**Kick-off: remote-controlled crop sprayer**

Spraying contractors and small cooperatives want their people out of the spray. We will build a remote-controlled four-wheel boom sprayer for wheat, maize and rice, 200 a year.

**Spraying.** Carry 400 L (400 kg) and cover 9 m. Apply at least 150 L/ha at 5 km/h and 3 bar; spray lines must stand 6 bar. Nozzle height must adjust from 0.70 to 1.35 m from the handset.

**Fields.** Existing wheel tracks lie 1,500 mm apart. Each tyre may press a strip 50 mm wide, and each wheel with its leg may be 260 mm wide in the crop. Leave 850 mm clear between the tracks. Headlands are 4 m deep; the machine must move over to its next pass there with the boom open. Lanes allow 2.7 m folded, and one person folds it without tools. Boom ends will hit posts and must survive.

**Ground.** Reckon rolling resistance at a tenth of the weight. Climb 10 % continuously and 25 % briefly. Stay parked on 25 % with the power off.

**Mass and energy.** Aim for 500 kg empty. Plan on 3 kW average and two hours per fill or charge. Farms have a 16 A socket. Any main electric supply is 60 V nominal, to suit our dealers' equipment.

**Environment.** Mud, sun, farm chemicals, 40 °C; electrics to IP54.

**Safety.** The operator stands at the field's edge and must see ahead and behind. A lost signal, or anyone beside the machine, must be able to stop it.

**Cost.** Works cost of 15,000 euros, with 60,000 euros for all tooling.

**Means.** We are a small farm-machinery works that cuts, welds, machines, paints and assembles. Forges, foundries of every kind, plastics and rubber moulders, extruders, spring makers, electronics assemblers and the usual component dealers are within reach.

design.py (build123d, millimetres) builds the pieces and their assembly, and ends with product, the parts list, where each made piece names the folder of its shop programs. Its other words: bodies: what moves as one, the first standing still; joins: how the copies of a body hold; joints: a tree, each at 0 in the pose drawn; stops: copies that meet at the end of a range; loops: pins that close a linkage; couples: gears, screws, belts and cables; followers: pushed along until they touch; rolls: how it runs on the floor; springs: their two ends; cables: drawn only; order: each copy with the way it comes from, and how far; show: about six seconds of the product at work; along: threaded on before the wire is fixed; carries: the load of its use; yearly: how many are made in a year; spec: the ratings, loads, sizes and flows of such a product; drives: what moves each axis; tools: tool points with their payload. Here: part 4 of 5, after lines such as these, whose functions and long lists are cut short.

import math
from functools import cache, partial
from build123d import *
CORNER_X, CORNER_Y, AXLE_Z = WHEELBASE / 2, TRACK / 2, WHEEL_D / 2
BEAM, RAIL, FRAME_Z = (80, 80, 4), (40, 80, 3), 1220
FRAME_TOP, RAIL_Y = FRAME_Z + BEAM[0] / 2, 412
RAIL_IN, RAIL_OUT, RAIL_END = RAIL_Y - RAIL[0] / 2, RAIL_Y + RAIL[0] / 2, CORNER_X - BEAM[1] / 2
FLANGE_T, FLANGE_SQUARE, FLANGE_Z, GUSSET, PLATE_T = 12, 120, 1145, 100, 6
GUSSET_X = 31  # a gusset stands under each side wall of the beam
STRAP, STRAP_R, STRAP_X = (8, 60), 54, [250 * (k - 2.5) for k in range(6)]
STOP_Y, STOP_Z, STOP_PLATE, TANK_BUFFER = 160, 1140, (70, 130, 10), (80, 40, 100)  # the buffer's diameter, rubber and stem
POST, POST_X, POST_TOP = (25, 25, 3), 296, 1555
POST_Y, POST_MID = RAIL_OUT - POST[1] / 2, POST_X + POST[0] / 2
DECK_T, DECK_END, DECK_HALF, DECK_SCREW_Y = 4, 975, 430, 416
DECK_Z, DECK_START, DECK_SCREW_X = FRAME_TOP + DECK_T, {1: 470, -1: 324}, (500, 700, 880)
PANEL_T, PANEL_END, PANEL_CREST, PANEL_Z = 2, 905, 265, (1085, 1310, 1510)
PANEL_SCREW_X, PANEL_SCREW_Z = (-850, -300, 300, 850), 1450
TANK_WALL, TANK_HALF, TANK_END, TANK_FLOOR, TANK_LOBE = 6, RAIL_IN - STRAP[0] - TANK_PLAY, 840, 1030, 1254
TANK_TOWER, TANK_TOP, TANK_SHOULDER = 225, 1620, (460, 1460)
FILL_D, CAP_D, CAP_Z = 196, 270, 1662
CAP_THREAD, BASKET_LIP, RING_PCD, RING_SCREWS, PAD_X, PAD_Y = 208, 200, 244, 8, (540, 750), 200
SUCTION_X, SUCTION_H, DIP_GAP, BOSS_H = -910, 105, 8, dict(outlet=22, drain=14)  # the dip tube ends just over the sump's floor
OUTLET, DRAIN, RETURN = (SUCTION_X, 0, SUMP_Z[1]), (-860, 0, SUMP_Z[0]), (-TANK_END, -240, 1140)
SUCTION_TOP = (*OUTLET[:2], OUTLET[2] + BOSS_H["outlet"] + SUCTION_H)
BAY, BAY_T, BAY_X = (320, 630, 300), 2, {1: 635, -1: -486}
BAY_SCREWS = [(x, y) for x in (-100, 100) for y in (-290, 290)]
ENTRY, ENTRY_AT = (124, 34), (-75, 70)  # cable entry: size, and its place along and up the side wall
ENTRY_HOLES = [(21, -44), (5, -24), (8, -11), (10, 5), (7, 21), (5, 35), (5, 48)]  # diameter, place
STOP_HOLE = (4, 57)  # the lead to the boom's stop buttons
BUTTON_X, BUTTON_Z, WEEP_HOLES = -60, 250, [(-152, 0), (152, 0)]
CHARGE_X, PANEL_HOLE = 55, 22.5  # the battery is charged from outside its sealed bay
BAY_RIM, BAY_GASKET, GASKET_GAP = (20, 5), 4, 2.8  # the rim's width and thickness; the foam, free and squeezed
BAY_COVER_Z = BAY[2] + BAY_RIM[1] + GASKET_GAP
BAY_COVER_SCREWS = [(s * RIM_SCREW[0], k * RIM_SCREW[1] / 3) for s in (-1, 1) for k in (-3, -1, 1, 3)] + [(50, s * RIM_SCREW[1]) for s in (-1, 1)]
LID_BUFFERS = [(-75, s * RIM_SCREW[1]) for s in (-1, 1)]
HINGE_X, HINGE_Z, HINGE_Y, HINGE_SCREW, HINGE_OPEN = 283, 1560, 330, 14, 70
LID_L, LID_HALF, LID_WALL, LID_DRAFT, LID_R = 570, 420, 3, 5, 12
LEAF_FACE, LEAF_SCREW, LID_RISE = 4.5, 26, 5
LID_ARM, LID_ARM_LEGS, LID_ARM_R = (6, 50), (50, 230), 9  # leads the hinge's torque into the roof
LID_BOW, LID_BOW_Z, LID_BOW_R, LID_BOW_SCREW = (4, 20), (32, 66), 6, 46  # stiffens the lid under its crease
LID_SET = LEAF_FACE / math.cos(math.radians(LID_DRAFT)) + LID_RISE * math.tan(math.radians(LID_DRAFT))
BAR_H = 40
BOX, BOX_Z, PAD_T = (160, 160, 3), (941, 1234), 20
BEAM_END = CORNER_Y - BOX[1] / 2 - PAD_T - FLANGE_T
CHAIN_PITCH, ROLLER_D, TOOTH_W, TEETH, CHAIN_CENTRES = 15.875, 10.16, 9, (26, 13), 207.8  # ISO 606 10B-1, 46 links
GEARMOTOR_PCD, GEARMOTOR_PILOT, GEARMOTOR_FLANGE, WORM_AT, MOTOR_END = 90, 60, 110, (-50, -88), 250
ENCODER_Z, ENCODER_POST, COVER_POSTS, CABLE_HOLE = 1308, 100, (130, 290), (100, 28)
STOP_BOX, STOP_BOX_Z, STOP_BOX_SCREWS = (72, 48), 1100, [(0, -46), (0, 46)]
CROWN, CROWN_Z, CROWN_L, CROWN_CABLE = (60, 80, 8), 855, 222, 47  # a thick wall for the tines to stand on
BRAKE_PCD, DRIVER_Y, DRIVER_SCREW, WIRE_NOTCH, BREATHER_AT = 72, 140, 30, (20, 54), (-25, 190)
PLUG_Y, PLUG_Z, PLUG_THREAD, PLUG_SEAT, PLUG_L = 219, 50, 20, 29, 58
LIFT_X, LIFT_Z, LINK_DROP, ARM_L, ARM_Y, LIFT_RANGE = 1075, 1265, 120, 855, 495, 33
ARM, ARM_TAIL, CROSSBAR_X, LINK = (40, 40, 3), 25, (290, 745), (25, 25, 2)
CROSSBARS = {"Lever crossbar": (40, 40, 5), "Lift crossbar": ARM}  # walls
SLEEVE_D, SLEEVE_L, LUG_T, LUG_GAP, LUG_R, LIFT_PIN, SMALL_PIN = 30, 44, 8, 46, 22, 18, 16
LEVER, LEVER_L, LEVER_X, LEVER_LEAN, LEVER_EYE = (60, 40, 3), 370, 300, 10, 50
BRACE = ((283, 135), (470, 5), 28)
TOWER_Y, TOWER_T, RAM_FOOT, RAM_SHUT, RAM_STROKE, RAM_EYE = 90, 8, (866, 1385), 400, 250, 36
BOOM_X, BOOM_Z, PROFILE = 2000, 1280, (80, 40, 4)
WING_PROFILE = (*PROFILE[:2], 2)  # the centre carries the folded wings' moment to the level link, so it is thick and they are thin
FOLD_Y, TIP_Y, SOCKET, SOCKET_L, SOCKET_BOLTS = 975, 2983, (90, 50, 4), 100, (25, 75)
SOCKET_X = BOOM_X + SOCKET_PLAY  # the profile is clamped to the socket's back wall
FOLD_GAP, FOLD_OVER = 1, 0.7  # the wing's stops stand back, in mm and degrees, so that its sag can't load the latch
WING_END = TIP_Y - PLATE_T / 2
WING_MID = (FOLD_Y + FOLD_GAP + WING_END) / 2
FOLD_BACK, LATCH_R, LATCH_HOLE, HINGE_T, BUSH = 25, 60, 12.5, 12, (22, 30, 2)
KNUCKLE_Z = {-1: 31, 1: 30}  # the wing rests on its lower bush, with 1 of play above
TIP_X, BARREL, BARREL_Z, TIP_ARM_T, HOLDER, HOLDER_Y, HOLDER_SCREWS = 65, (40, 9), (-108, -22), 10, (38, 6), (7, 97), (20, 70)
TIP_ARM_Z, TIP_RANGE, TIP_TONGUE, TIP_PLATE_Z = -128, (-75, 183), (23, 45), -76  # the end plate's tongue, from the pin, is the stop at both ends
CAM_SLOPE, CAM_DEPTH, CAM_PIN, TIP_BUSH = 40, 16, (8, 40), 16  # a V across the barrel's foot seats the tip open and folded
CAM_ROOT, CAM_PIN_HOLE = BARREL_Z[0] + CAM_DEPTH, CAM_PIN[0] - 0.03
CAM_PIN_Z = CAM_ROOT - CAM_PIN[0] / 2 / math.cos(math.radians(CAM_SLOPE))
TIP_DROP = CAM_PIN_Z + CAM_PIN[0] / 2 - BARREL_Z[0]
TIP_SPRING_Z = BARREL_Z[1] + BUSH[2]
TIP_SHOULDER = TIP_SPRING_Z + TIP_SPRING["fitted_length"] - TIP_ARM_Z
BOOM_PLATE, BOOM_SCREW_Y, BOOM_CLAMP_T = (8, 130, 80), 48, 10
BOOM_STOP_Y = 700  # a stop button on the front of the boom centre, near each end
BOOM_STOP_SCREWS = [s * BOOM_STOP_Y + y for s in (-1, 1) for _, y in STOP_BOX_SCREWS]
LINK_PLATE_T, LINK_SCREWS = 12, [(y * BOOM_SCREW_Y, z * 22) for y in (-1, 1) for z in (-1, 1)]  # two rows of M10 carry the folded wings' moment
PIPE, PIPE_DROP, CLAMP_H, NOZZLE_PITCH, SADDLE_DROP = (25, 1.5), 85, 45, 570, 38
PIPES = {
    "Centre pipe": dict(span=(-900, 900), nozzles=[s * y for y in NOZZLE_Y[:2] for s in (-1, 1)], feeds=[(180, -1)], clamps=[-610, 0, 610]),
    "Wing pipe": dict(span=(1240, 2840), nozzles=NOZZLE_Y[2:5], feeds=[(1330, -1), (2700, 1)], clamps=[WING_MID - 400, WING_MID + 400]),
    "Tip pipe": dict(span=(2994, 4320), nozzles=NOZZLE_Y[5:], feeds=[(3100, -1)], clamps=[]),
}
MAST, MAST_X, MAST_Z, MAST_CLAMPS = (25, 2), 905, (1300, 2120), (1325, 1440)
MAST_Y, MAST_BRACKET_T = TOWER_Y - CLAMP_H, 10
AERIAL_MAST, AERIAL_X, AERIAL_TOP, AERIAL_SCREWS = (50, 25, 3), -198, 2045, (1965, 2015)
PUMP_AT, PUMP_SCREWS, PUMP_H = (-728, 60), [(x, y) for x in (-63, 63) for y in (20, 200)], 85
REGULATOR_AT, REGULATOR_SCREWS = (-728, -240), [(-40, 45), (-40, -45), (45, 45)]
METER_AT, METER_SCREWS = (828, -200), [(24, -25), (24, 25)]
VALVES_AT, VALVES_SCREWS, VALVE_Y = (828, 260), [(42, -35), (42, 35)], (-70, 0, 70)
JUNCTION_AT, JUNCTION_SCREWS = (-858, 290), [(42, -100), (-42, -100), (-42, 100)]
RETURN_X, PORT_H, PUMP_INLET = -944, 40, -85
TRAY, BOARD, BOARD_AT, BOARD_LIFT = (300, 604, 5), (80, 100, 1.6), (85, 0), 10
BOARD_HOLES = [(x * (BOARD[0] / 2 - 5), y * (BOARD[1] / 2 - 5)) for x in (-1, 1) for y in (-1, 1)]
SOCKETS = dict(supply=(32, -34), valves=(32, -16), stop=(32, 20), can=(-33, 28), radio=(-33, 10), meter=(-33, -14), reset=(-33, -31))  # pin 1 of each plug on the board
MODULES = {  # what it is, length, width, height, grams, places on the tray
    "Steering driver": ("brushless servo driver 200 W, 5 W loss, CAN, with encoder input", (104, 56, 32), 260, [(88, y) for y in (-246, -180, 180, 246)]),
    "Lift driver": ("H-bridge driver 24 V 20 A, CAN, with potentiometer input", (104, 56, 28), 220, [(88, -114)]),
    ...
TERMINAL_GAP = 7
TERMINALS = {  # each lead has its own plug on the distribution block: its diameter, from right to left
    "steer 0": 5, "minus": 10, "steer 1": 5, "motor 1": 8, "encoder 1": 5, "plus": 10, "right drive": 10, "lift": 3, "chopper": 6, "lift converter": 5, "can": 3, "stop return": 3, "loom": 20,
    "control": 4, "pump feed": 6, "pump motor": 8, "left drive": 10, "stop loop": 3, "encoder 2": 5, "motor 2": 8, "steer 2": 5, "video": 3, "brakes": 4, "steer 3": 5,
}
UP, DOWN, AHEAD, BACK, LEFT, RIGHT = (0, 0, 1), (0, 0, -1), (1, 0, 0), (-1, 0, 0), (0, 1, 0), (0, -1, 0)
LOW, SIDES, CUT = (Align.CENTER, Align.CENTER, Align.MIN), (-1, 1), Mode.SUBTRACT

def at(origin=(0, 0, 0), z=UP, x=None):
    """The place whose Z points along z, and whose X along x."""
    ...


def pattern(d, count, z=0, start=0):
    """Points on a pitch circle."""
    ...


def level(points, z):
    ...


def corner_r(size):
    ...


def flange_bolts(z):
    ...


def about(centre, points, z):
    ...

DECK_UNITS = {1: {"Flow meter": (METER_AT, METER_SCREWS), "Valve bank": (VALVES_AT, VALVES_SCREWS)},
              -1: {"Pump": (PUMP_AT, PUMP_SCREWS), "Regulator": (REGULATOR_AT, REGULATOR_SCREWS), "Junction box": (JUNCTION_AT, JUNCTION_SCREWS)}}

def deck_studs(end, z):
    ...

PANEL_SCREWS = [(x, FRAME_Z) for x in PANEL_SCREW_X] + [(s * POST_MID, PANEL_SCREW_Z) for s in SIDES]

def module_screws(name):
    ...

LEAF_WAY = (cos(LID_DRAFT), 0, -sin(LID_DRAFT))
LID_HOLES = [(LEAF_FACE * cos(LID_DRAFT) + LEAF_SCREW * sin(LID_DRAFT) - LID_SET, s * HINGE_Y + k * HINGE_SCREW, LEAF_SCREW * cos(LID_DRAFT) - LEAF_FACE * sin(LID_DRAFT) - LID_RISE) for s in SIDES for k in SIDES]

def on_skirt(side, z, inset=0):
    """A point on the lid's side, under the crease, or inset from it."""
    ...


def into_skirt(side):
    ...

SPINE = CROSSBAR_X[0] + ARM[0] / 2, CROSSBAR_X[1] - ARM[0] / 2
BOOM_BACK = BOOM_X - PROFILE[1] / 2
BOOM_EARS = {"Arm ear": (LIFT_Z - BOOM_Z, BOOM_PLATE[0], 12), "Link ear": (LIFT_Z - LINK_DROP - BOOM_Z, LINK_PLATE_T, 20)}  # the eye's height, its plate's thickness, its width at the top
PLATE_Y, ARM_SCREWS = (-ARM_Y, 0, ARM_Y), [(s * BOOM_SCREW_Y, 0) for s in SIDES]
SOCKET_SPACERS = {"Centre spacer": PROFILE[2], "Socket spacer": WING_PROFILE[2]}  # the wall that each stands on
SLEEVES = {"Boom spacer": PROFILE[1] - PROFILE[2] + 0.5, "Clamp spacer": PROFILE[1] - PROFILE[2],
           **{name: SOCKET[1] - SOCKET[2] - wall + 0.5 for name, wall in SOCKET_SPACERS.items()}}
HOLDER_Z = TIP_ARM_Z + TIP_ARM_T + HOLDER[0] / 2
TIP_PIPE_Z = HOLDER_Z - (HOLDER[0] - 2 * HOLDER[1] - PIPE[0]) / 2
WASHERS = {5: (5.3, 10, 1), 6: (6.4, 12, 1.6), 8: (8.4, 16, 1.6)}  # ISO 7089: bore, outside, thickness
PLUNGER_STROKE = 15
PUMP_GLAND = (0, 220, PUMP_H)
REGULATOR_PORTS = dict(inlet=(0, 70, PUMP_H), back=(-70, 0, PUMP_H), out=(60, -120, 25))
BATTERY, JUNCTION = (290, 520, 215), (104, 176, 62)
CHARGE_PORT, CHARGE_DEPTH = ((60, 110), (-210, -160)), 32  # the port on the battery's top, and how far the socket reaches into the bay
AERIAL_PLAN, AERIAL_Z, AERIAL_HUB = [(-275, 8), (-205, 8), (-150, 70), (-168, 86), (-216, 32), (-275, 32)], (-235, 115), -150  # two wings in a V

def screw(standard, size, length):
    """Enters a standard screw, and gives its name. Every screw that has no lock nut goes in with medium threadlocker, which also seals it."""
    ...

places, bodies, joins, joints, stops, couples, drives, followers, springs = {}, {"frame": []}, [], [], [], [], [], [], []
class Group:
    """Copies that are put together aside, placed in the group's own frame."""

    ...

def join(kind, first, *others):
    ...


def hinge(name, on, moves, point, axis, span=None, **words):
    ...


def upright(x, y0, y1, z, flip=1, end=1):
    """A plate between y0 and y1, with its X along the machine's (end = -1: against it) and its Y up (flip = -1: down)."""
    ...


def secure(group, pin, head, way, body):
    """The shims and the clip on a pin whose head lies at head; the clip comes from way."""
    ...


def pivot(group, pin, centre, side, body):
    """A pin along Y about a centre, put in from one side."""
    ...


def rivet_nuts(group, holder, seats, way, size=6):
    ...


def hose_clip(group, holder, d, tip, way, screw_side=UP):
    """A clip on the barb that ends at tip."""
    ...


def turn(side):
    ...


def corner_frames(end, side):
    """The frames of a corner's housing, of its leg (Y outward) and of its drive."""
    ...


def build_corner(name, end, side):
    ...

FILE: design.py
def build_frame(frame):
    beams = {1: frame.put("Cross beam", Pos(CORNER_X, 0, FRAME_Z))}
    rails = dict(zip(SIDES, frame.put("Rail", [turn(s) * Pos(0, RAIL_Y, FRAME_Z) for s in SIDES], UP)))
    beams[-1] = frame.put("Cross beam", Pos(-CORNER_X, 0, FRAME_Z), BACK)
    for end, beam in beams.items():
        join("weld", beam, *rails.values())
        for s in SIDES:
            flange = frame.put("Corner flange", at((end * CORNER_X, s * BEAM_END, FLANGE_Z), (0, s, 0), (-s, 0, 0)), (0, s, 0))
            gussets = frame.put("Corner gusset", [at((end * CORNER_X + k * GUSSET_X - s * PLATE_T / 2, s * BEAM_END, FRAME_Z - BEAM[0] / 2), (s, 0, 0), (0, -s, 0)) for k in SIDES], DOWN)
            join("weld", beam, flange, *gussets)
            join("weld", flange, *gussets)
            knee_y = s * (RAIL_IN + corner_r(RAIL))
            join("weld", frame.put("Rail knee", upright(end * RAIL_END, knee_y, knee_y + s * PLATE_T, FRAME_Z - RAIL[1] / 2, end=end), DOWN), beam, rails[s])
            join("weld", beam, frame.put("Tank stop", at((end * RAIL_END, s * STOP_Y, STOP_Z), (-end, 0, 0), (0, -end, 0)), (-end, 0, 0)))
    straps = frame.put("Cradle strap", [Pos(x, 0, TANK_FLOOR) for x in STRAP_X], DOWN)
    posts = {(e, s): frame.put("Hinge post", Pos(e * POST_MID, s * POST_Y, FRAME_TOP) * turn(s)) for e in SIDES for s in SIDES}
    for s, rail in rails.items():
        join("weld", rail, *straps, *[posts[e, s] for e in SIDES])
    for lug, y, flip in (("Lift lug", -ARM_Y, 1), ("Lift lug", ARM_Y, 1), ("Link lug", 0, -1)):
        join("weld", beams[1], *frame.put(lug, [upright(CORNER_X + BEAM[1] / 2, y + s * LUG_GAP / 2, y + s * (LUG_GAP / 2 + LUG_T), FRAME_Z, flip) for s in SIDES], AHEAD))
    for s in SIDES:
        cheek = frame.put("Tower cheek", upright(CORNER_X, s * TOWER_Y, s * (TOWER_Y + TOWER_T), FRAME_TOP))
        join("weld", cheek, beams[1], frame.put("Ram boss", at((RAM_FOOT[0], s * TOWER_Y, RAM_FOOT[1]), (0, -s, 0))))
    join("weld", beams[-1], frame.put("Mast bracket", upright(-CORNER_X, TOWER_Y, TOWER_Y + MAST_BRACKET_T, FRAME_TOP)))
    mast = frame.put("Aerial mast", Pos(AERIAL_X, POST_Y, FRAME_TOP))
    join("weld", rails[1], mast)
    join("press", mast, frame.put("Mast plug", Pos(AERIAL_X, POST_Y, AERIAL_TOP)))
    rivet_nuts(frame, mast, [(AERIAL_X, RAIL_OUT, z) for z in AERIAL_SCREWS], LEFT)
    for s, rail in rails.items():
        rivet_nuts(frame, rail, [(e * x, s * DECK_SCREW_Y, FRAME_TOP) for e in SIDES for x in DECK_SCREW_X], UP)
        rivet_nuts(frame, rail, [(x, s * RAIL_OUT, FRAME_Z) for x in PANEL_SCREW_X], (0, s, 0))
    for (e, s), post in posts.items():
        rivet_nuts(frame, post, [(e * POST_MID, s * RAIL_OUT, PANEL_SCREW_Z)], (0, s, 0))
        rivet_nuts(frame, post, [(e * POST_X, s * POST_Y, POST_TOP - BAR_H / 2)], (-e, 0, 0))

BARBS = {  # hose, tip, way
    "Pump": [(30, (PUMP_INLET, OUTLET[1] - PUMP_AT[1], PUMP_H), BACK), (18, (0, -145, PUMP_H), RIGHT)],
    "Regulator": [(18, port, way) for port, way in zip(REGULATOR_PORTS.values(), (LEFT, BACK, AHEAD))],
    "Flow meter": [(18, (0, s * 70, PORT_H), (0, s, 0)) for s in SIDES],
    "Valve bank": [(18, (0, -130, PORT_H), RIGHT), *((14, (70, y, PORT_H), AHEAD) for y in VALVE_Y)],
}


def build_liquid(main):
    tank = Group("tank")
    shell = tank.put("Tank")
    inlet = tank.put("Tank return", at(RETURN, BACK), BACK)
    join("weld", shell, inlet, tank.put("Tank outlet", Pos(OUTLET)), tank.put("Tank drain", at(DRAIN, DOWN), DOWN))  # spin welds
    hose_clip(tank, inlet, 18, Vector(RETURN) - Vector(36, 0), BACK)
    hose_clip(tank, tank.put("Suction filter", Pos(OUTLET) * Pos(0, 0, BOSS_H["outlet"])), 30, SUCTION_TOP, UP, LEFT)
    tank.fasten("Drain cock", [Vector(DRAIN) - Vector(0, 0, BOSS_H["drain"])], DOWN)
    rivet_nuts(tank, shell, pattern(RING_PCD, RING_SCREWS, TANK_TOP), UP, 5)
    tank.put("Filler ring", Pos(0, 0, TANK_TOP))
    tank.fasten(screw("ISO7380", 5, 20), pattern(RING_PCD, RING_SCREWS, TANK_TOP + 6))
    tank.put("Filler basket", Pos(0, 0, CAP_Z - 18), UP, 210)
    tank.put("Filler cap", Pos(0, 0, CAP_Z))
    buffers = [(end, s * STOP_Y) for end in SIDES for s in SIDES]  # screwed back while the tank goes in, then up to it, and locked
    for end, y in buffers:
        main.unit([("Tank buffer", "frame"), ("Buffer stem", "frame")], at((end * TANK_END, y, STOP_Z), (end, 0, 0)), (-end, 0, 0), 60)
    main.take(tank, UP, 700)
    for end, y in buffers:
        main.fasten("Thin nut M12", [(end * RAIL_END, y, STOP_Z)], (end, 0, 0), 30)
    for end, piece in ((1, "Front deck"), (-1, "Rear deck")):
        plate = Group(piece.lower(), "frame", Pos(0, 0, FRAME_TOP))
        sheet = plate.put(piece)
        join("press", sheet, *plate.put("Deck stud", [Pos(p) for p in deck_studs(end, 0)], DOWN, 25))
        join("glue", sheet, *plate.put("Tank pad", [Pos(end * x, s * PAD_Y) for x in PAD_X for s in SIDES], DOWN, 20))
        if end < 0:
            join("snap", sheet, plate.put("Suction grommet", Pos(SUCTION_X, OUTLET[1]), UP, 20), plate.put("Return grommet", Pos(RETURN_X, RETURN[1]), UP, 20))
        main.take(plate, UP, 400)
        main.fasten(screw("ISO4762", 6, 16), [(end * x, s * DECK_SCREW_Y, DECK_Z) for x in DECK_SCREW_X for s in SIDES])
        for name, (centre, screws) in DECK_UNITS[end].items():
            unit = main.put(name, Pos(*centre, DECK_Z), UP, 300)
            main.fasten("Lock nut M6", about(centre, screws, DECK_Z + 7))
            for d, tip, way in BARBS.get(name, ()):
                hose_clip(main, unit, d, Vector(*centre, DECK_Z) + Vector(tip), way)
    main.fasten("Cable gland", [Vector(*PUMP_AT, DECK_Z) + Vector(PUMP_GLAND)], LEFT, 30)


def build_tray(base):
    tray = Group("tray", "frame", base)
    tray.put("Control tray")
    tray.step([tray.copy(name, Pos(*centre, TRAY[2])) for name, unit in MODULES.items() for centre in unit[3]])
    tray.fasten(screw("ISO4762", 4, 8), [seat for name, unit in MODULES.items() for centre in unit[3] for seat in about(centre, module_screws(name), TRAY[2] + 4)])
    tray.fasten("Board spacer", about(BOARD_AT, BOARD_HOLES, TRAY[2]))
    tray.put("Controller board", Pos(*BOARD_AT, TRAY[2] + BOARD_LIFT))
    tray.fasten(screw("ISO4762", 3, 6), about(BOARD_AT, BOARD_HOLES, TRAY[2] + BOARD_LIFT + BOARD[2]))
    return tray


def build_bay(main, end, name):
    base = Pos(BAY_X[end], 0, DECK_Z)
    bay = Group(name, "frame", base)
    pan = bay.put(f"{name} pan")
    walls = [bay.put(f"{name} wall", at((s * BAY[0] / 2, 0, 0), (s, 0, 0), (0, s, 0)), (s, 0, 0)) for s in SIDES]
    rim = bay.put(f"{name} rim", Pos(0, 0, BAY[2]))
    join("weld", pan, *walls)
    join("weld", rim, pan, *walls)
    for s, piece in zip(SIDES, ("Supply entry", "Cable entry") if end > 0 else ("Battery entry", "Blank entry")):
        join("snap", pan, bay.put(piece, at((ENTRY_AT[0], s * BAY[1] / 2, ENTRY_AT[1]), (0, s, 0)), (0, s, 0), 30))
    join("glue", rim, bay.put("Bay gasket", Pos(0, 0, BAY[2] + BAY_RIM[1]), UP, 30))
    main.take(bay, UP, 400)
    if end > 0:
        main.take(build_tray(base * Pos(0, 0, BAY_T)), UP, 400)
    else:
        main.put("Battery", base * Pos(0, 0, BAY_T), UP, 400)
    main.fasten("Lock nut M6", about((BAY_X[end], 0), BAY_SCREWS, DECK_Z + BAY_T + TRAY[2]))
    seat = Vector(BAY_X[end] + BUTTON_X, BAY[1] / 2, DECK_Z + BUTTON_Z)
    if end > 0:
        main.fasten("Reset button", [seat], LEFT, 60)
        main.fasten("Switch nut", [seat - Vector(0, BAY_T, 0)], RIGHT, 45)
    else:
        main.put("Isolator", at(seat, LEFT), RIGHT, 35)
        main.fasten("Switch nut", [seat], LEFT, 35)
        main.fasten("Isolator handle", [seat], LEFT, 20)
        main.fasten(screw("ISO4762", 4, 20), [seat + Vector(0, 36, 0)], LEFT, 25)
        inlet = Vector(BAY_X[end] + CHARGE_X, seat.Y, seat.Z)
        main.fasten("Charging socket", [inlet], LEFT, 60)
        main.fasten("Switch nut", [inlet - Vector(0, BAY_T, 0)], RIGHT, 45)
    main.put("Bay cover", base * Pos(0, 0, BAY_COVER_Z))
    top = DECK_Z + BAY_COVER_Z + BAY_T
    main.fasten(screw("ISO7380", 5, 10), about((BAY_X[end], 0), BAY_COVER_SCREWS, top))
    return main.fasten("Lid buffer", about((BAY_X[end], 0), LID_BUFFERS, top))[0]


def build_lid(main, end, name, buffer):
    lid, seat = Group(name, "frame", turn(end)), Pos(HINGE_X + LID_SET, 0, HINGE_Z + LID_RISE)
    bar_x, bar_z = POST_X - PLATE_T, POST_TOP - BAR_H / 2
    lid.put("Hinge bar", at((bar_x, 0, bar_z), AHEAD))
    pairs = [lid.unit([("Hinge base", "frame"), ("Hinge leaf", name)], Pos(HINGE_X, s * HINGE_Y, HINGE_Z), BACK) for s in SIDES]
    lid.fasten(screw("ISO7380", 5, 10), [(bar_x - 3, s * HINGE_Y + k * HINGE_SCREW, bar_z) for s in SIDES for k in SIDES], BACK)
    hood = Group(f"{name} shell", name, lid.base * seat)
    shell = hood.put("Lid")
    join("glue", shell, *hood.put("Lid arm", [Pos(0, s * HINGE_Y) for s in SIDES], tuple(Vector(1, 0, -1).normalized()), 100))  # elastic glue
    hood.put("Lid bow", way=DOWN, travel=100)
    for s in SIDES:
        grip, way = LID_WALL + LID_BOW[0], into_skirt(s)
        for piece, inset, back in ((screw("ISO7380", 5, 16), 0, -way), ("Washer M5", grip, way), ("Lock nut M5", grip + WASHERS[5][2], way)):
            hood.put(piece, at(on_skirt(s, LID_BOW_SCREW, inset), tuple(back)), tuple(back), 30)
    lid.take(hood, AHEAD, 200)
    holes, inward = [seat.position + Vector(hole) for hole in LID_HOLES], Vector(LEAF_WAY)
    lid.put(screw("ISO7380", 5, 20), [at(hole - inward * 3, tuple(-inward)) for hole in holes], tuple(-inward), 40, name)
    lid.fasten("Washer M5", [hole + inward * (LID_WALL + LID_ARM[0]) for hole in holes], LEAF_WAY, 30, name)
    lid.fasten("Lock nut M5", [hole + inward * (LID_WALL + LID_ARM[0] + WASHERS[5][2]) for hole in holes], LEAF_WAY, 30, name)
    main.take(lid, UP, 200)
    main.fasten(screw("ISO4762", 6, 20), [(end * bar_x, s * POST_Y, bar_z) for s in SIDES], (-end, 0, 0), 25)
    hinge(name, "frame", name, (end * HINGE_X, 0, HINGE_Z), (0, -end, 0), [0, HINGE_OPEN], holds_by=pairs[0])
    stops.extend([{"joint": name, "at": 0, "between": [shell, buffer]}, {"joint": name, "at": HINGE_OPEN, "between": pairs[0][::-1]}])


def build_masts(main):
    for end in SIDES:
        mast = Group(f"camera mast {'front' if end > 0 else 'rear'}", "frame", Pos(end * MAST_X, 0))
        pole = mast.put("Camera mast", Pos(0, MAST_Y, MAST_Z[0]))
        for z in MAST_CLAMPS[::-1]:
            join("clamp", mast.put("Mast clamp", at((0, TOWER_Y, z), RIGHT), DOWN, 200), pole)
        join("clamp", mast.put("Camera", Pos(0, MAST_Y, MAST_Z[1]) * turn(-end)), pole)
        join("press", pole, mast.put("Mast grommet", at((0, MAST_Y, MAST_Z[0]), DOWN), DOWN, 20))
        main.take(mast, UP, 300)
        main.fasten(screw("ISO4762", 8, 20), [(end * MAST_X, TOWER_Y + (TOWER_T if end > 0 else MAST_BRACKET_T), z) for z in MAST_CLAMPS], LEFT, 25)
    main.put("Aerial", Pos(AERIAL_X, RAIL_OUT, sum(AERIAL_SCREWS) / 2), LEFT)
    main.fasten(screw("ISO4762", 6, 20), [(AERIAL_X, RAIL_OUT + 8, z) for z in AERIAL_SCREWS], LEFT)


def sleeve(group, holder, x, y):
    name = group.put("Pivot sleeve", at((x, y, 0), LEFT), (0, 1 if y >= 0 else -1, 0), 60)
    join("weld", holder, name)
    return name, x, y


def bushes(group, sleeves):
    for name, x, y in sleeves:
        join("press", name, *[group.put("Pivot bush", at((x, y, 0), (0, s, 0)), (0, s, 0), 30) for s in SIDES])


LEVER_TOP = Pos(LEVER_X, 0, ARM[1] / 2) * Rot(0, -LEVER_LEAN, 0) * Pos(0, 0, LEVER_L + LEVER_EYE)
RAM_HEAD = (Pos(LIFT_X, 0, LIFT_Z) * LEVER_TOP).position
RAM_BASE = Vector(RAM_FOOT[0], 0, RAM_FOOT[1])
RAM_WAY, RAM_LENGTH = (RAM_HEAD - RAM_BASE).normalized(), (RAM_HEAD - RAM_BASE).length
RAM_AT = at(RAM_BASE, tuple(RAM_WAY), (RAM_WAY.Z, 0, -RAM_WAY.X))


def build_lift(main):
    link = Group("level link", "level link", Pos(LIFT_X, 0, LIFT_Z - LINK_DROP))
    bar = link.put("Level link")
    bushes(link, [sleeve(link, bar, x, 0) for x in (0, ARM_L)])
    main.take(link, AHEAD)
    pivot(main, "Lift pin", link.point(0, 0, 0), 1, "frame")

    lift = Group("lift frame", "lift frame", Pos(LIFT_X, 0, LIFT_Z))
    spine = lift.put("Lift spine", Pos(SPINE[0], 0))
    bars = [lift.put(piece, Pos(x, 0)) for piece, x in zip(CROSSBARS, CROSSBAR_X)]
    arms = lift.put("Lift arm", [Pos(0, s * ARM_Y) for s in SIDES])
    lever = lift.put("Lift lever", LEVER_TOP * Pos(0, 0, -LEVER_L - LEVER_EYE))
    for bar in bars:
        join("weld", bar, spine, *arms)
    join("weld", lever, bars[0], spine)
    (x0, z0), (x1, z1), _ = BRACE
    for s in SIDES:
        ear = lift.put("Lever ear", LEVER_TOP * upright(0, s * LEVER[1] / 2, s * (LEVER[1] / 2 + PLATE_T), 0), (0, s, 0))
        brace = lift.put("Lever brace", at(((x0 + x1) / 2, s * (LEVER[1] + PLATE_T) / 2, (z0 + z1) / 2), LEFT, (x1 - x0, 0, z1 - z0)), (0, s, 0))
        join("weld", lever, ear, brace)
        join("weld", spine, brace)
    bushes(lift, [sleeve(lift, arm, x, s * ARM_Y) for s, arm in zip(SIDES, arms) for x in (0, ARM_L)])
    main.take(lift, AHEAD)
    for s in SIDES:
        pivot(main, "Lift pin", lift.point(0, s * ARM_Y, 0), s, "frame")

    ram = main.step([main.copy("Lift actuator", RAM_AT, "actuator"), main.copy("Lift actuator rod", RAM_AT * Pos(0, 0, RAM_LENGTH), "actuator rod")], UP, 400)
    pivot(main, "Ram foot pin", RAM_BASE, -1, "frame")
    pivot(main, "Ram eye pin", RAM_HEAD, -1, "lift frame")
    hinge("lift", "frame", "lift frame", lift.point(0, 0, 0), RIGHT, [-LIFT_RANGE, LIFT_RANGE])
    hinge("boom level", "lift frame", "boom", lift.point(ARM_L, 0, 0), RIGHT)
    hinge("level link", "frame", "level link", link.point(0, 0, 0), RIGHT)
    hinge("actuator swing", "frame", "actuator", RAM_BASE, RIGHT)
    joints.append({"name": "actuator stroke", "type": "slide", "on": "actuator", "moves": "actuator rod", "at": list(RAM_HEAD), "axis": list(RAM_WAY)})
    # 5 kN on a lever of 150 or more, and its driver allows no more; it has no brake, but its screw locks itself
    drives.append({"joint": "lift", "by": ram, "rated": 750, "peak": 750, "speed": 3, "brake": True})


def build_pipe(name, body, base, piece, drop=PIPE_DROP):
    """A spray pipe with its fittings; base has its Y outward."""
    size, pipe = PIPES[piece], Group(f"{name} pipe", body, base * Pos(0, 0, -drop))
    (start, end), forward = size["span"], turn(1 if pipe.way(AHEAD)[0] > 0 else -1)
    tube_ = pipe.put(piece, Pos(0, start))
    fittings = [(y, "Nozzle", forward) for y in size["nozzles"]] + [(y, "Feed saddle", turn(way)) for y, way in size["feeds"]] + [(y, "Pipe clamp", at((0, 0, CLAMP_H), DOWN)) for y in size["clamps"]]
    for y, fitting, place in sorted(fittings, key=lambda f: f[0]):
        join("clamp", copy := pipe.put(fitting, Pos(0, y) * place, LEFT, end - y + 60), tube_)
        if way := dict(size["feeds"]).get(y):
            hose_clip(pipe, copy, 14, (0, y + way * 45, -SADDLE_DROP), (0, way, 0), DOWN)
    join("press", tube_, *[pipe.put("Pipe plug", at((0, y, 0), way), way, 30) for y, way in ((start, RIGHT), (end, LEFT))])  # each is expanded by its own screw
    return pipe


def hang_pipe(group, pipe, piece, side, size):
    group.take(pipe, DOWN, 100)
    group.fasten(screw("ISO4762", 6, 12), [(BOOM_X - group.base.position.X, side * y, size[2] - size[0] / 2) for y in PIPES[piece]["clamps"]], UP, 110)


def bolt_socket(group, y, spacer):
    back, walls = SOCKET_X - SOCKET[1] / 2 - group.base.position.X, SOCKET[2] + SOCKET_SPACERS[spacer]
    for piece, x, way in ((spacer, walls, AHEAD), (screw("ISO7380", 8, 60), walls + SLEEVES[spacer], AHEAD), ("Lock nut M8", 0, BACK)):
        group.fasten(piece, [(back + x, y + bolt - SOCKET_L / 2, 0) for bolt in SOCKET_BOLTS], way, 80 if way == AHEAD else 25)


def build_tip(wing, name, side):
    body, base = f"{name} tip", wing.base * Pos(TIP_X, side * TIP_Y)
    tip = Group(body, body, base)
    arm = tip.put("Tip arm", at((0, 0, TIP_ARM_Z + TIP_ARM_T * (side < 0)), (0, 0, side)))
    holder = tip.put("Tip holder", Pos(-TIP_X, 0, HOLDER_Z) * turn(side) * Pos(0, HOLDER_Y[0]))
    pin = tip.put("Tip pin", Pos(0, 0, TIP_ARM_Z), DOWN, 220)
    join("weld", arm, holder, pin)
    cam_pin = tip.put("Cam pin", at((-CAM_PIN[1] / 2, 0, CAM_PIN_Z), AHEAD), AHEAD, 50)  # it runs greased in the barrel's V
    join("press", pin, cam_pin)
    tip.take(build_pipe(body, body, wing.base * turn(side), "Tip pipe", -TIP_PIPE_Z), (0, side, 0), 150)
    tip.fasten(screw("ISO4026", 6, 8), [(-TIP_X, side * (HOLDER_Y[0] + y), TIP_PIPE_Z + PIPE[0] / 2 + 8) for y in HOLDER_SCREWS])
    wing.take(tip, DOWN, 250)
    foot, top = ((TIP_X, side * TIP_Y, z) for z in (TIP_SPRING_Z, TIP_ARM_Z + TIP_SHOULDER))
    springs.append({"copy": wing.put("Tip spring", Pos(foot), UP, 110), "from": [wing.body, wing.point(*foot)], "to": [body, wing.point(*top)]})
    for piece, z in (("Tip washer", 0), ("Lock nut M12", PLATE_T)):
        wing.fasten(piece, [Vector(top) + Vector(0, 0, z)], body=body)
    return arm, cam_pin


def build_wing(main, name, side, fixed):
    body, base, pin_x = f"{name} wing", Pos(SOCKET_X, 0, BOOM_Z), -SOCKET[1] / 2 - FOLD_BACK
    wing, root, outer = (Group(f"{name} wing{part}", body, base) for part in ("", " root", " end"))
    root_y, end_y, flip = side * (FOLD_Y + FOLD_GAP + SOCKET_L / 2), side * (WING_END - SOCKET_L / 2), (0, 0, side)
    socket = root.put("Hinge socket", Pos(0, root_y))
    knuckles = root.put("Wing knuckle", [at((pin_x, side * FOLD_Y, s * (KNUCKLE_Z[s] + HINGE_T / 2) - side * HINGE_T / 2), flip) for s in SIDES], BACK)
    join("weld", socket, *knuckles)
    for s, knuckle in zip(SIDES, knuckles):
        join("press", knuckle, root.put("Hinge bush", at((pin_x, side * FOLD_Y, s * (KNUCKLE_Z[s] + HINGE_T)), (0, 0, -s)), (0, 0, s), 30))
    cuff = outer.put("Hinge socket", Pos(0, end_y))
    plate = outer.put("Wing end plate", upright(0, side * WING_END, side * (WING_END + PLATE_T), 0), (0, side, 0))
    barrel = outer.put("Tip barrel", Pos(TIP_X, side * TIP_Y, BARREL_Z[0]), AHEAD)
    join("weld", plate, cuff, barrel)
    join("press", barrel, outer.put("Hinge bush", at((TIP_X, side * TIP_Y, BARREL_Z[1]), DOWN), UP, 30), outer.put("Tip bush", Pos(TIP_X, side * TIP_Y, CAM_ROOT + 2), DOWN, 40))

    join("glue", wing.put("Boom wing", Pos(BOOM_X - SOCKET_X, side * WING_MID)), socket, cuff)
    for group, y, way in ((root, root_y, -side), (outer, end_y, side)):
        wing.take(group, (0, way, 0), 150)
        bolt_socket(wing, y, "Socket spacer")
    hang_pipe(wing, build_pipe(body, body, Pos(BOOM_X, 0, BOOM_Z) * turn(side), "Wing pipe"), "Wing pipe", side, WING_PROFILE)
    arm, cam_pin = build_tip(wing, name, side)
    main.take(wing, (0, side, 0), 200)
    head = base * at((pin_x, side * FOLD_Y, SOCKET[0] / 2 + HINGE_T), DOWN)
    main.put("Wing pin", head, UP, 130, "boom")
    secure(main, "Wing pin", head, BACK, "boom")
    latch = base * at((pin_x - LATCH_R, side * FOLD_Y, -SOCKET[0] / 2 - HINGE_T), DOWN)
    plunger = main.unit([("Plunger body", "boom"), ("Plunger pin", f"{name} latch")], latch, DOWN, 50)

    joints.append({"name": f"{name} latch", "type": "slide", "on": "boom", "moves": f"{name} latch", "at": list(latch.position), "axis": list(DOWN), "range": [0, PLUNGER_STROKE]})
    hinge(body, "boom", body, head.position, flip, [-FOLD_OVER, 90 + FOLD_OVER], after={f"{name} latch": PLUNGER_STROKE}, holds_by=[plunger[1], knuckles[0]])
    joints.append({"name": f"{name} tip", "type": "turn-slide", "on": body, "moves": f"{name} tip", "at": wing.point(TIP_X, side * TIP_Y, BARREL_Z[1]), "axis": [0, 0, -side],
                   "range": {"turn": list(TIP_RANGE), "slide": sorted((0, round(side * TIP_DROP, 1)))}, "holds_by": [cam_pin, barrel]})
    followers.append({"joint": f"{name} tip.slide", "between": [cam_pin, barrel], "toward": -side})
    stops.extend([{"joint": body, "at": -FOLD_OVER, "between": [socket, fixed]}, {"joint": body, "at": 90 + FOLD_OVER, "between": [knuckles[0], fixed]},
                  *({"joint": f"{name} tip.turn", "at": angle, "between": [arm, plate]} for angle in TIP_RANGE),
                  *({"joint": f"{name} latch", "at": lift, "between": plunger[::-1]} for lift in (0, PLUNGER_STROKE))])


def build_boom(main):
    base, wide = Pos(BOOM_X, 0, BOOM_Z), PROFILE[1]
    boom, fixed = Group("boom", "boom", base), {}
    centre = boom.put("Boom centre")
    for k, y in enumerate(PLATE_Y):
        spacer, plate, ear, holes = ("Boom spacer", "Boom plate", "Arm ear", ARM_SCREWS) if y else ("Clamp spacer", "Link plate", "Link ear", LINK_SCREWS)
        face = PROFILE[2] - wide / 2 + SLEEVES[spacer]
        boom.put(spacer, [at((face, y + dy, z), BACK) for dy, z in holes], AHEAD, 60)
        if not y:
            boom.put("Boom clamp", at((face, 0, 0), AHEAD), AHEAD, 30)
        bracket = Group(f"boom bracket {k + 1}", "boom", base * Pos(BOOM_BACK - BOOM_EARS[ear][1] - BOOM_X, y))
        join("weld", bracket.put(plate, at(z=AHEAD)), *bracket.put(ear, [upright(0, s * LUG_GAP / 2, s * (LUG_GAP / 2 + LUG_T), 0) for s in SIDES], BACK))
        boom.take(bracket, BACK, 60)
        # On their spacers the M8 take 10 N m, and the M10 30 N m: 15 kN each, against 4.2 kN from the folded wings
        boom.fasten(screw("ISO7380", *((8, 50) if y else (10, 60))), [(face + BOOM_CLAMP_T * (not y), y + dy, z) for dy, z in holes], AHEAD)
    for side in SIDES:
        block_, y = Group(f"boom hinge {'left' if side > 0 else 'right'}", "boom", Pos(SOCKET_X, 0, BOOM_Z)), side * (FOLD_Y - SOCKET_L / 2)
        socket = block_.put("Hinge socket", Pos(0, y))
        ears = [block_.put("Hinge ear", at((-SOCKET[1] / 2 - FOLD_BACK, side * FOLD_Y, s * (SOCKET[0] + HINGE_T) / 2 - side * HINGE_T / 2), (0, 0, side)), (0, 0, s)) for s in SIDES]
        join("weld", socket, *ears)
        join("glue", centre, socket)
        boom.take(block_, (0, side, 0), 150)
        bolt_socket(boom, y, "Centre spacer")
        fixed[side] = socket
    hang_pipe(boom, build_pipe("centre", "boom", base, "Centre pipe"), "Centre pipe", 1, PROFILE)
    rivet_nuts(boom, centre, [(wide / 2, y, 0) for y in BOOM_STOP_SCREWS], AHEAD, 5)
    for side in SIDES:  # stop buttons for anyone in front of the boom
        stop_seat = at((wide / 2, side * BOOM_STOP_Y, 0), AHEAD, UP)
        boom.unit([("Stop box", "boom"), ("Stop button", "boom")], stop_seat, AHEAD)
        boom.fasten(screw("ISO7380", 5, 20), [(stop_seat * Pos(p)).position for p in level(STOP_BOX_SCREWS, 5)], AHEAD)
    main.take(boom, AHEAD)
    for y in PLATE_Y:
        pivot(main, "Lift pin", (LIFT_X + ARM_L, y, LIFT_Z - LINK_DROP * (not y)), 1 if y >= 0 else -1, "boom")
    for name, side in (("right", -1), ("left", 1)):
        build_wing(main, name, side, fixed[side])


CORNERS = {"front right": (1, -1), "front left": (1, 1), "rear right": (-1, -1), "rear left": (-1, 1)}
wheels, machine = [], Group("machine")
build_frame(machine)
for name, (end, side) in CORNERS.items():
    machine.take(build_corner(name, end, side), (0, side, 0), 200)
    machine.fasten(screw("ISO4762", 12, 30), [(end * CORNER_X + x, side * BEAM_END, FLANGE_Z + z) for x, z, _ in flange_bolts(0)], (0, -side, 0), 50)
build_liquid(machine)
lid_rests = {1: build_bay(machine, 1, "Control bay"), -1: build_bay(machine, -1, "Battery bay")}
build_lift(machine)
build_boom(machine)
build_masts(machine)
for name, end in (("front lid", 1), ("rear lid", -1)):
    build_lid(machine, end, name, lid_rests[end])
for side in SIDES:
    machine.put("Side panel", upright(0, side * RAIL_OUT, side * (RAIL_OUT + PANEL_T), FRAME_Z), (0, side, 0), 20)
    machine.fasten(screw("ISO7380", 6, 16), [(x, side * (RAIL_OUT + PANEL_T), z) for x, z in PANEL_SCREWS], (0, side, 0), 20)


# ---------------------------------------------------------------- cables and hoses, their ways under the covers
# 60 V, 100 A peak: battery > isolator > 150 A fuse > contactor > distribution block, on two 25 mm2 leads.
#   Each wheel has a 10 mm cable of 2 x 4 mm2, CAN, an enable core and two brake cores, with a plug at the drive; its driver (40 A) feeds the phases and Hall sensors.
#   Each steering driver (10 A peak) has an 8 mm cable to its motor and a 5 mm cable to its kingpin's encoder. The pump driver (15 A peak) has an 8 mm cable.
#   The brake chopper lies on the bus behind the contactor, and takes what the motors give back once the battery is cut off.
# Charging, 25 A from a charger that stays in the shed: charging socket > 10 mm cable of 2 x 4 mm2 > the battery's charging port, its 30 A fuse and its protection board.
# 24 V, 20 A: lift converter > lift driver > 7 mm cable to the actuator's motor, end switches and potentiometer.
#   24 V, 2 A: lift converter > stop relay > brake cores > the four brake coils, past the wheel drivers.
# 12 V, 10 A: control converter, fed ahead of the contactor through a 5 A fuse > controller board, video transmitter, cameras and encoders.
#   The board feeds and reads the radio receiver and the flow meter, switches the three valves, and speaks CAN to all drivers, whose sum it limits to 100 A.
# Stop: the board's relay, the receiver's failsafe contact and all four stop buttons lie in series with the coils of the contactor and the stop relay.
#   That relay opens the brake cores and the drivers' enable core, so the brakes close and the torque is off whatever bus and software do. The reset button starts it again.
# A 20 mm loom of single cores (2 x 10, 3 x 2.5, 6 x 1.5 and 24 x 0.34 mm2, one coaxial) serves the rear corners, pump, rear camera and rear stop buttons through the junction box.
# Each corner's leads unplug at the junction box or in the control bay; they are threaded before their contacts go into the plugs. There is no fan.
# Cables and hoses are tied down every 300, and hang free across each joint; the ties aren't drawn
cables, ORANGE, RED = [], "#e0561c rubber", "red rubber"
TRAY_Z, ENTRY_Z, LANE_Y, DROP_Y = DECK_Z + BAY_T + TRAY[2], DECK_Z + ENTRY_AT[1], 395.5, 475
LEADS = {"encoder": (5, 1, 400, 927), "steer": (8, 2, 391, 937), "drive": (10, 3, 380, 949)}  # diameter, hole of the entry, lane beside the bay, lane across the deck


def run(d, *way, finish="black rubber"):
    """A cable along corners, bent to 3.2 diameters. A name among them: the body that carries what follows; it hangs free from the corner before."""
    body, corners, through = "frame", [], []
    for item in way:
        if isinstance(item, str):
            body = item
        else:
            corners.append((body, Vector(item)))
    for k, (body, here) in enumerate(corners):
        before, after = (here - corners[k - 1][1] if k else None), (corners[k + 1][1] - here if k + 1 < len(corners) else None)
        a, b = ((v if v is not None else other).normalized() for v, other in ((before, after), (after, before)))
        half = math.radians(a.get_angle(b)) / 2
        reach, bulge = 3.2 * d * math.tan(half), 3.2 * d * (1 / math.cos(half) - 1)
        points = [(here, a)] if reach < 0.5 else [(here - a * reach, a), (here + (b - a).normalized() * bulge, (a + b).normalized()), (here + b * reach, b)]
        through += [[body, [round(v, 2) for v in point], [round(v, 4) for v in heading]] for point, heading in points[::1 if half > 0.4 else 2]]
    cables.append({"d": d, "finish": finish, "through": through})


def socket(module, shift=0, k=0):
    """A place on a module's row of sockets, or a plug on the board."""
    if module in SOCKETS:
        return Vector(BAY_X[1] + BOARD_AT[0] + SOCKETS[module][0], BOARD_AT[1] + SOCKETS[module][1] + shift + 2, TRAY_Z + BOARD_LIFT + BOARD[2] + 9.5)
    _, size, _, centres = MODULES[module]
    return Vector(BAY_X[1] + centres[k][0] + shift, centres[k][1], TRAY_Z + size[2])


def terminal(lead):
    """A lead's own plug on the distribution block."""
    widths, k = [d + TERMINAL_GAP for d in TERMINALS.values()], list(TERMINALS).index(lead)
    return socket("Distribution block") + Vector(0, sum(widths[:k]) + (widths[k] - sum(widths)) / 2)


def over(point, z):
    return Vector(point.X, point.Y, z)


def entry(end, side, hole, shift=0):
    return Vector(BAY_X[end] + ENTRY_AT[0] + ENTRY_HOLES[hole][1] + shift, side * BAY[1] / 2, ENTRY_Z)


def leave(start, mouth, z, lane):
    """From a socket up to z, over to a hole of the entry, and out to a lane beside the bay."""
    side = math.copysign(1, mouth.Y)
    return [start, over(start, z), (mouth.X, side * 180, z), (mouth.X, side * 230, z), (mouth.X, side * 285, ENTRY_Z), (mouth.X, side * lane, ENTRY_Z)]


def to_deck(d, y):
    return [(660, y, ENTRY_Z), (750, y, DECK_Z + d / 2)]


def wire_corner(name, end, side):
    (base, leg, drive), inboard, front = corner_frames(end, side), end * side, end > 0

    def on(frame, *points):
        return [(frame * Pos(*point)).position for point in points]

    x, y = CABLE_HOLE[0], inboard * CABLE_HOLE[1]
    motor_x, motor_z = CHAIN_CENTRES + WORM_AT[0], BOX_Z[1] + WORM_AT[1]
    tails = {
        "encoder": on(base, (x, inboard * 215, 1172), (x, -y, 1172), (x, -y, ENCODER_Z + 11), (0.4 * x, -0.4 * y, ENCODER_Z + 11)),
        "steer": on(base, (CORNER_X - LEADS["steer"][3], inboard * (MOTOR_END + 36), motor_z), (motor_x, inboard * (MOTOR_END + 36), motor_z), (motor_x, inboard * MOTOR_END, motor_z)),
        "drive": [*on(base, (x, inboard * 215, 1186), (x, y, 1186), (x, y, 1310), (48, 0.48 * y, 1380), (0, 0, 1380), (0, 0, 1300)), f"{name} leg",
                  *on(leg, (0, -6, 950), (0, -6, CROWN_Z + 7), (0, CROWN_CABLE, CROWN_Z - 9), (0, CROWN_CABLE, 795)), *on(drive, (0, 320, PLUG_Z), (0, PLUG_Y + PLUG_L, PLUG_Z))],
    }
    for k, (kind, (d, hole, lane, across)) in enumerate(LEADS.items()):
        z = DECK_Z + d / 2
        if front:
            source = terminal(f"{name.split()[1]} drive") if kind == "drive" else socket("Steering driver", 12 * k - 30, 3 * (side > 0))
            head = leave(source, entry(1, side, hole), 1365 + 8 * k, lane) + to_deck(d, side * lane) + [(across, side * lane, z)]
        elif side > 0:
            head = [(JUNCTION_AT[0] - JUNCTION[0] / 2, 350 - 14 * k, 1285), (-across, 350 - 14 * k, 1285), (-across, 410, z)]
        else:
            lane = JUNCTION_AT[0] + 10 - 11 * k
            head = [(lane, JUNCTION_AT[1] - JUNCTION[1] / 2, 1285), (lane, 165, 1285), (lane, 110, z), (lane, -290, z), (-across, -370, z)]
        run(d, *head, (end * across, side * (DROP_Y - 11 * (kind == "steer")), z), *tails[kind])
    for d, x in ((6, 5), (3, -1)):  # phases, Hall sensors
        run(d, f"{name} leg", *on(drive, (x, DRIVER_Y - 15, 63), (x, 79, 63)))
    run(8, f"{name} leg", *on(drive, (2, PLUG_Y - 8, PLUG_Z), (2, DRIVER_Y + 28, PLUG_Z)))
    # The brake's lead loops round the driver, so that the cover can be laid aside before it is unplugged
    run(2.5, f"{name} leg", *on(drive, (-6, 41.5, 67.5), (-6, 112, 67.5), (-50, 112, 62), (-50, 160, PLUG_Z), (-6, 190, PLUG_Z), (-6, PLUG_Y - 8, PLUG_Z)))
    if not front:
        y, x, (gland, low) = 285 + 15 * side, -CORNER_X - BEAM[1] / 2 - 3, (STOP_BOX_Z - STOP_BOX[0] / 2 - drop for drop in (12, 40))
        box_x = -CORNER_X - BOX[0] / 2 - PLATE_T - STOP_BOX[1] / 2
        run(5, (JUNCTION_AT[0] - JUNCTION[0] / 2, y, 1285), (x, y, 1285), (x, y, FRAME_Z), (x, side * 560, FRAME_Z), (box_x, side * 610, low), (box_x, side * CORNER_Y, low), (box_x, side * CORNER_Y, gland))

def wire_bays():
    fuse, relay, radio = "Main fuse", "Stop relay", "Radio receiver"
    jumpers = [(10, socket(fuse, 24), socket("Contactor", -20), RED), (10, socket("Contactor", 20), terminal("plus"), RED), (6, terminal("chopper"), socket("Brake chopper", 20)),
               *((5, terminal(f"steer {k}"), socket("Steering driver", 30, k)) for k in range(4)), *((8, socket("Steering driver", -18, k), terminal(f"motor {k}")) for k in (1, 2)),
               *((5, socket("Steering driver", -30, k), terminal(f"encoder {k}")) for k in (1, 2)),
               (6, terminal("pump feed"), socket("Pump driver", 28)), (8, socket("Pump driver", -20), terminal("pump motor")),
               (5, terminal("lift converter"), socket("Lift converter", -34)), (5, socket("Lift converter", 34), socket("Lift driver", 28)), (3, socket("Lift driver", 10), terminal("lift")),
               (4, socket(fuse, 6), socket("Control converter", -24)), (4, socket("Control converter", 24), socket("supply")), (3, socket("Control converter"), socket("Video transmitter", -24)),
               (4, socket("Control converter", -12), terminal("control")), (3, socket("Video transmitter", -14), terminal("video")),
               (3, socket("radio"), socket(radio, -14)), (3, socket("can"), terminal("can")),
               (3, socket("stop", 9), socket(radio, -4)), (3, socket(radio, 4), terminal("stop loop")), (3, terminal("stop return"), socket("stop", 5)),
               (3, socket("stop"), socket("Contactor")), (3, socket("Contactor", 8), socket(relay)), (4, socket("Lift converter", 20), socket(relay, -20)), (4, socket(relay, 20), terminal("brakes"))]
    for k, (d, a, b, *finish) in enumerate(jumpers):
        z = max(a.Z, b.Z, ENTRY_Z) + 3.5 * d + k
        run(d, a, over(a, z), over(b, z), b, finish=finish[0] if finish else "black rubber")
    reset, isolator = (Vector(BAY_X[end] + BUTTON_X, BAY[1] / 2 - 38, DECK_Z + BUTTON_Z) for end in (1, -1))
    run(4, socket("reset"), over(socket("reset"), reset.Z), reset - Vector(0, 40), reset)

    pole_z = TRAY_Z - TRAY[2] + BATTERY[2] + 9
    plus, minus = Vector(BAY_X[-1] + 30, 191, pole_z), Vector(BAY_X[-1] - 39, 200, pole_z)
    run(10, plus, plus - Vector(0, 60), isolator + Vector(5, -146), isolator + Vector(5, 0), finish=RED)
    port, inlet = Vector(BAY_X[-1] + sum(CHARGE_PORT[0]) / 2, CHARGE_PORT[1][1], pole_z), Vector(BAY_X[-1] + CHARGE_X, BAY[1] / 2 - CHARGE_DEPTH, isolator.Z)
    run(10, port, (port.X, 110, pole_z), inlet - Vector(0, 50), inlet)
    live, neutral = socket(fuse, -31), terminal("minus")
    red = -6, 1298, [isolator - Vector(5, 0), isolator - Vector(5, 80)], [over(live, ENTRY_Z), live], RED
    black = 6, 1288, [minus, (-590, minus.Y, pole_z)], [(live.X - 6, -215, 1395), over(neutral, 1395), neutral], "black rubber"
    for shift, z, head, tail, finish in (red, black):
        out, into = entry(-1, -1, 0, shift), entry(1, -1, 0, -shift)
        run(10, *head, (out.X, -275, isolator.Z), (out.X, -275, ENTRY_Z), (out.X, -LANE_Y, ENTRY_Z), (-520, -LANE_Y, ENTRY_Z), (-420, -LANE_Y, z), (340, -LANE_Y, z), (440, -LANE_Y, ENTRY_Z),
            (into.X, -LANE_Y, ENTRY_Z), (into.X, -285, ENTRY_Z), *tail, finish=finish)

    face, start, mouth = JUNCTION_AT[0] + JUNCTION[0] / 2, terminal("loom"), entry(1, 1, 0)
    run(20, start, over(start, 1440), (mouth.X, 120, 1440), (mouth.X, 260, ENTRY_Z), (mouth.X, LANE_Y, ENTRY_Z), (420, LANE_Y, ENTRY_Z), (300, LANE_Y, DECK_Z + 10), (-660, LANE_Y, DECK_Z + 10), (-760, 360, 1288), (face, 360, 1288))
    gland = Vector(*PUMP_AT, DECK_Z) + Vector(PUMP_GLAND)
    run(8, (face, 322, 1300), (face + 20, 322, 1300), gland + Vector(0, 52), gland - Vector(0, 10))
    run(5, (-888, JUNCTION_AT[1] - JUNCTION[1] / 2, 1290), (-888, 165, 1290), (-MAST_X, 125, 1270), (-MAST_X, MAST_Y, 1270), (-MAST_X, MAST_Y, MAST_Z[1]))

    run(7, *leave(socket("Lift driver", -24), entry(1, -1, 4), 1390, 369), *to_deck(7, -369), (892, -369, DECK_Z + 4), (892, -175, DECK_Z + 4), (856, -115, DECK_Z + 4), (856, 0, DECK_Z + 4), "actuator",
        *((RAM_AT * Pos(55, 0, z)).position for z in (-10, 26)))
    run(5, *leave(socket("Video transmitter", 4), entry(1, -1, 5), 1398, 361), *to_deck(5, -361), (882, -361, DECK_Z + 3), (882, -175, DECK_Z + 3), (846, -115, DECK_Z + 3), (846, MAST_Y, DECK_Z + 3),
        (MAST_X, MAST_Y, DECK_Z + 3), (MAST_X, MAST_Y, MAST_Z[1]))
    run(5, *leave(socket("meter"), entry(1, -1, 6), 1375, 354), *to_deck(5, -354), (872, -354, DECK_Z + 3), (872, METER_AT[1], 1325), (METER_AT[0] + 14, METER_AT[1], 1325))
    run(7, *leave(socket("valves", 3), entry(1, 1, 4), 1390, 352), (660, 352, ENTRY_Z), (750, 345, 1390), (VALVES_AT[0] - 28, 345, 1390))
    for k, start in enumerate((socket("Radio receiver", 14), socket("Video transmitter", 22))):
        mouth, y, x = entry(1, 1, 5 + k), LANE_Y + 6 * k - 3, AERIAL_X + AERIAL_MAST[0] / 2 + 3
        plug = Vector(AERIAL_X + AERIAL_PLAN[1][0] - 20 + 8 * k, RAIL_OUT + 22, sum(AERIAL_SCREWS) / 2 + AERIAL_Z[0])
        run(5, start, over(start, ENTRY_Z + 25), (mouth.X, 262, ENTRY_Z + 25), (mouth.X, 295, ENTRY_Z), (mouth.X, 340, ENTRY_Z), (mouth.X, 340, 1372 + 6 * k), (520, y, 1372 + 6 * k), (420, y, 1350), (280, y, 1286), (x + 60, y + 20, 1286),
            (x, y + 20, 1286), (x, y + 20, 1525 - 6 * k), (x, RAIL_OUT + 16, 1540 - 6 * k), (-300, plug.Y, 1570), plug - Vector(0, 0, 30), plug)


def wire_boom():
    """The lead to the boom's stop buttons crosses the lift beside the hoses, and goes on from the left button to the right one."""
    x, y = BOOM_X + (PROFILE[1] + STOP_BOX[1]) / 2, BOOM_STOP_Y
    gland, low = (BOOM_Z - STOP_BOX[0] / 2 - drop for drop in (12, 40))
    top, under = LIFT_Z + ARM[1] / 2 + 7, BOOM_Z - PROFILE[0] / 2 - 16
    mouth = entry(1, 1, 0, STOP_HOLE[1] - ENTRY_HOLES[0][1])
    run(4, *leave(socket("stop", 16), mouth, 1470, 336), (660, 336, ENTRY_Z), (760, 336, 1445), (1050, 200, 1450), "lift frame", (1200, 85, 1420), (LIFT_X + CROSSBAR_X[0] - 30, 85, top), (1850, 85, top),
        "boom", (BOOM_X - 15, 85, under), (x - 3, 85, under), (x - 3, y, low), (x - 3, y, gland))
    run(4, "boom", (x + 3, y, gland), (x + 3, y, low), (x + 3, -y, low), (x + 3, -y, gland))


def lay_hoses():
    pump_z, port_z, regulator = DECK_Z + PUMP_H, DECK_Z + PORT_H, Vector(*REGULATOR_AT, DECK_Z)
    inlet, back, out = (regulator + Vector(port) for port in REGULATOR_PORTS.values())
    run(30, SUCTION_TOP, (SUCTION_X, OUTLET[1], pump_z), (PUMP_AT[0] + PUMP_INLET, OUTLET[1], pump_z))
    run(18, (PUMP_AT[0], PUMP_AT[1] - 145, pump_z), inlet)
    run(18, back, (RETURN_X, back.Y, back.Z), (RETURN_X, *RETURN[1:]), Vector(RETURN) - Vector(36, 0))
    z, x = DECK_Z + 9, METER_AT[0]
    run(18, out, out + Vector(40, 0), (-500, -LANE_Y, z), (460, -LANE_Y, z), (570, -335, z), (660, -335, z), (740, -335, port_z), (x, -335, port_z), (x, METER_AT[1] - 70, port_z))
    run(18, (x, METER_AT[1] + 70, port_z), (x, VALVES_AT[1] - 130, port_z))

    top, near, far = LIFT_Z + ARM[1] / 2 + 7, LIFT_X + CROSSBAR_X[0], LIFT_X + CROSSBAR_X[1]
    feed_z, lane, pin_x = BOOM_Z - PIPE_DROP - SADDLE_DROP, (BOOM_X - 36, BOOM_Z - 58), SOCKET_X - SOCKET[1] / 2 - FOLD_BACK
    for valve, side in zip(VALVE_Y, (-1, 0, 1)):
        start, y = Vector(VALVES_AT[0] + 70, VALVES_AT[1] + valve, port_z), 50 + 15 * side
        way = [start, start + Vector(45, 0), (1050, 150 + 20 * side, 1450), "lift frame", (1200, y, 1420), (near - 30, y, top), (near + 60, y, top), (near + 200, y, top - 30), (far - 130, y, top - 30), (far - 50, y, top - 54)]
        if not side:
            way += [(far + 30, y, top - 54), "boom", (1900, y, feed_z), (BOOM_X, y, feed_z), (BOOM_X, PIPES["Centre pipe"]["feeds"][0][0] - 45, feed_z)]
        else:
            wing, tip = (f"{'left' if side > 0 else 'right'} {part}" for part in ("wing", "tip"))
            (first, _), (second, _), tip_z = *PIPES["Wing pipe"]["feeds"], BOOM_Z + TIP_PIPE_Z - SADDLE_DROP
            way += [(far + 20, y, top - 54), (far + 20, side * 200, top - 54), "boom", (1905, side * 320, 1195), (lane[0], side * 420, lane[1]), (lane[0], side * 740, lane[1]), (pin_x, side * 900, 1125),
                    wing, (pin_x, side * 1050, 1125), (BOOM_X, side * 1200, feed_z), (BOOM_X, side * (first - 45), feed_z)]
            run(14, wing, (BOOM_X, side * (second + 45), feed_z), (BOOM_X, side * 2785, feed_z), (BOOM_X + TIP_X, side * 2925, tip_z - 65), tip, (SOCKET_X, side * 3020, tip_z),
                (SOCKET_X, side * (PIPES["Tip pipe"]["feeds"][0][0] - 45), tip_z), finish="grey rubber")
        run(14, *way, finish=ORANGE)


for name, (end, side) in CORNERS.items():
    wire_corner(name, end, side)
wire_bays()
wire_boom()
lay_hoses()
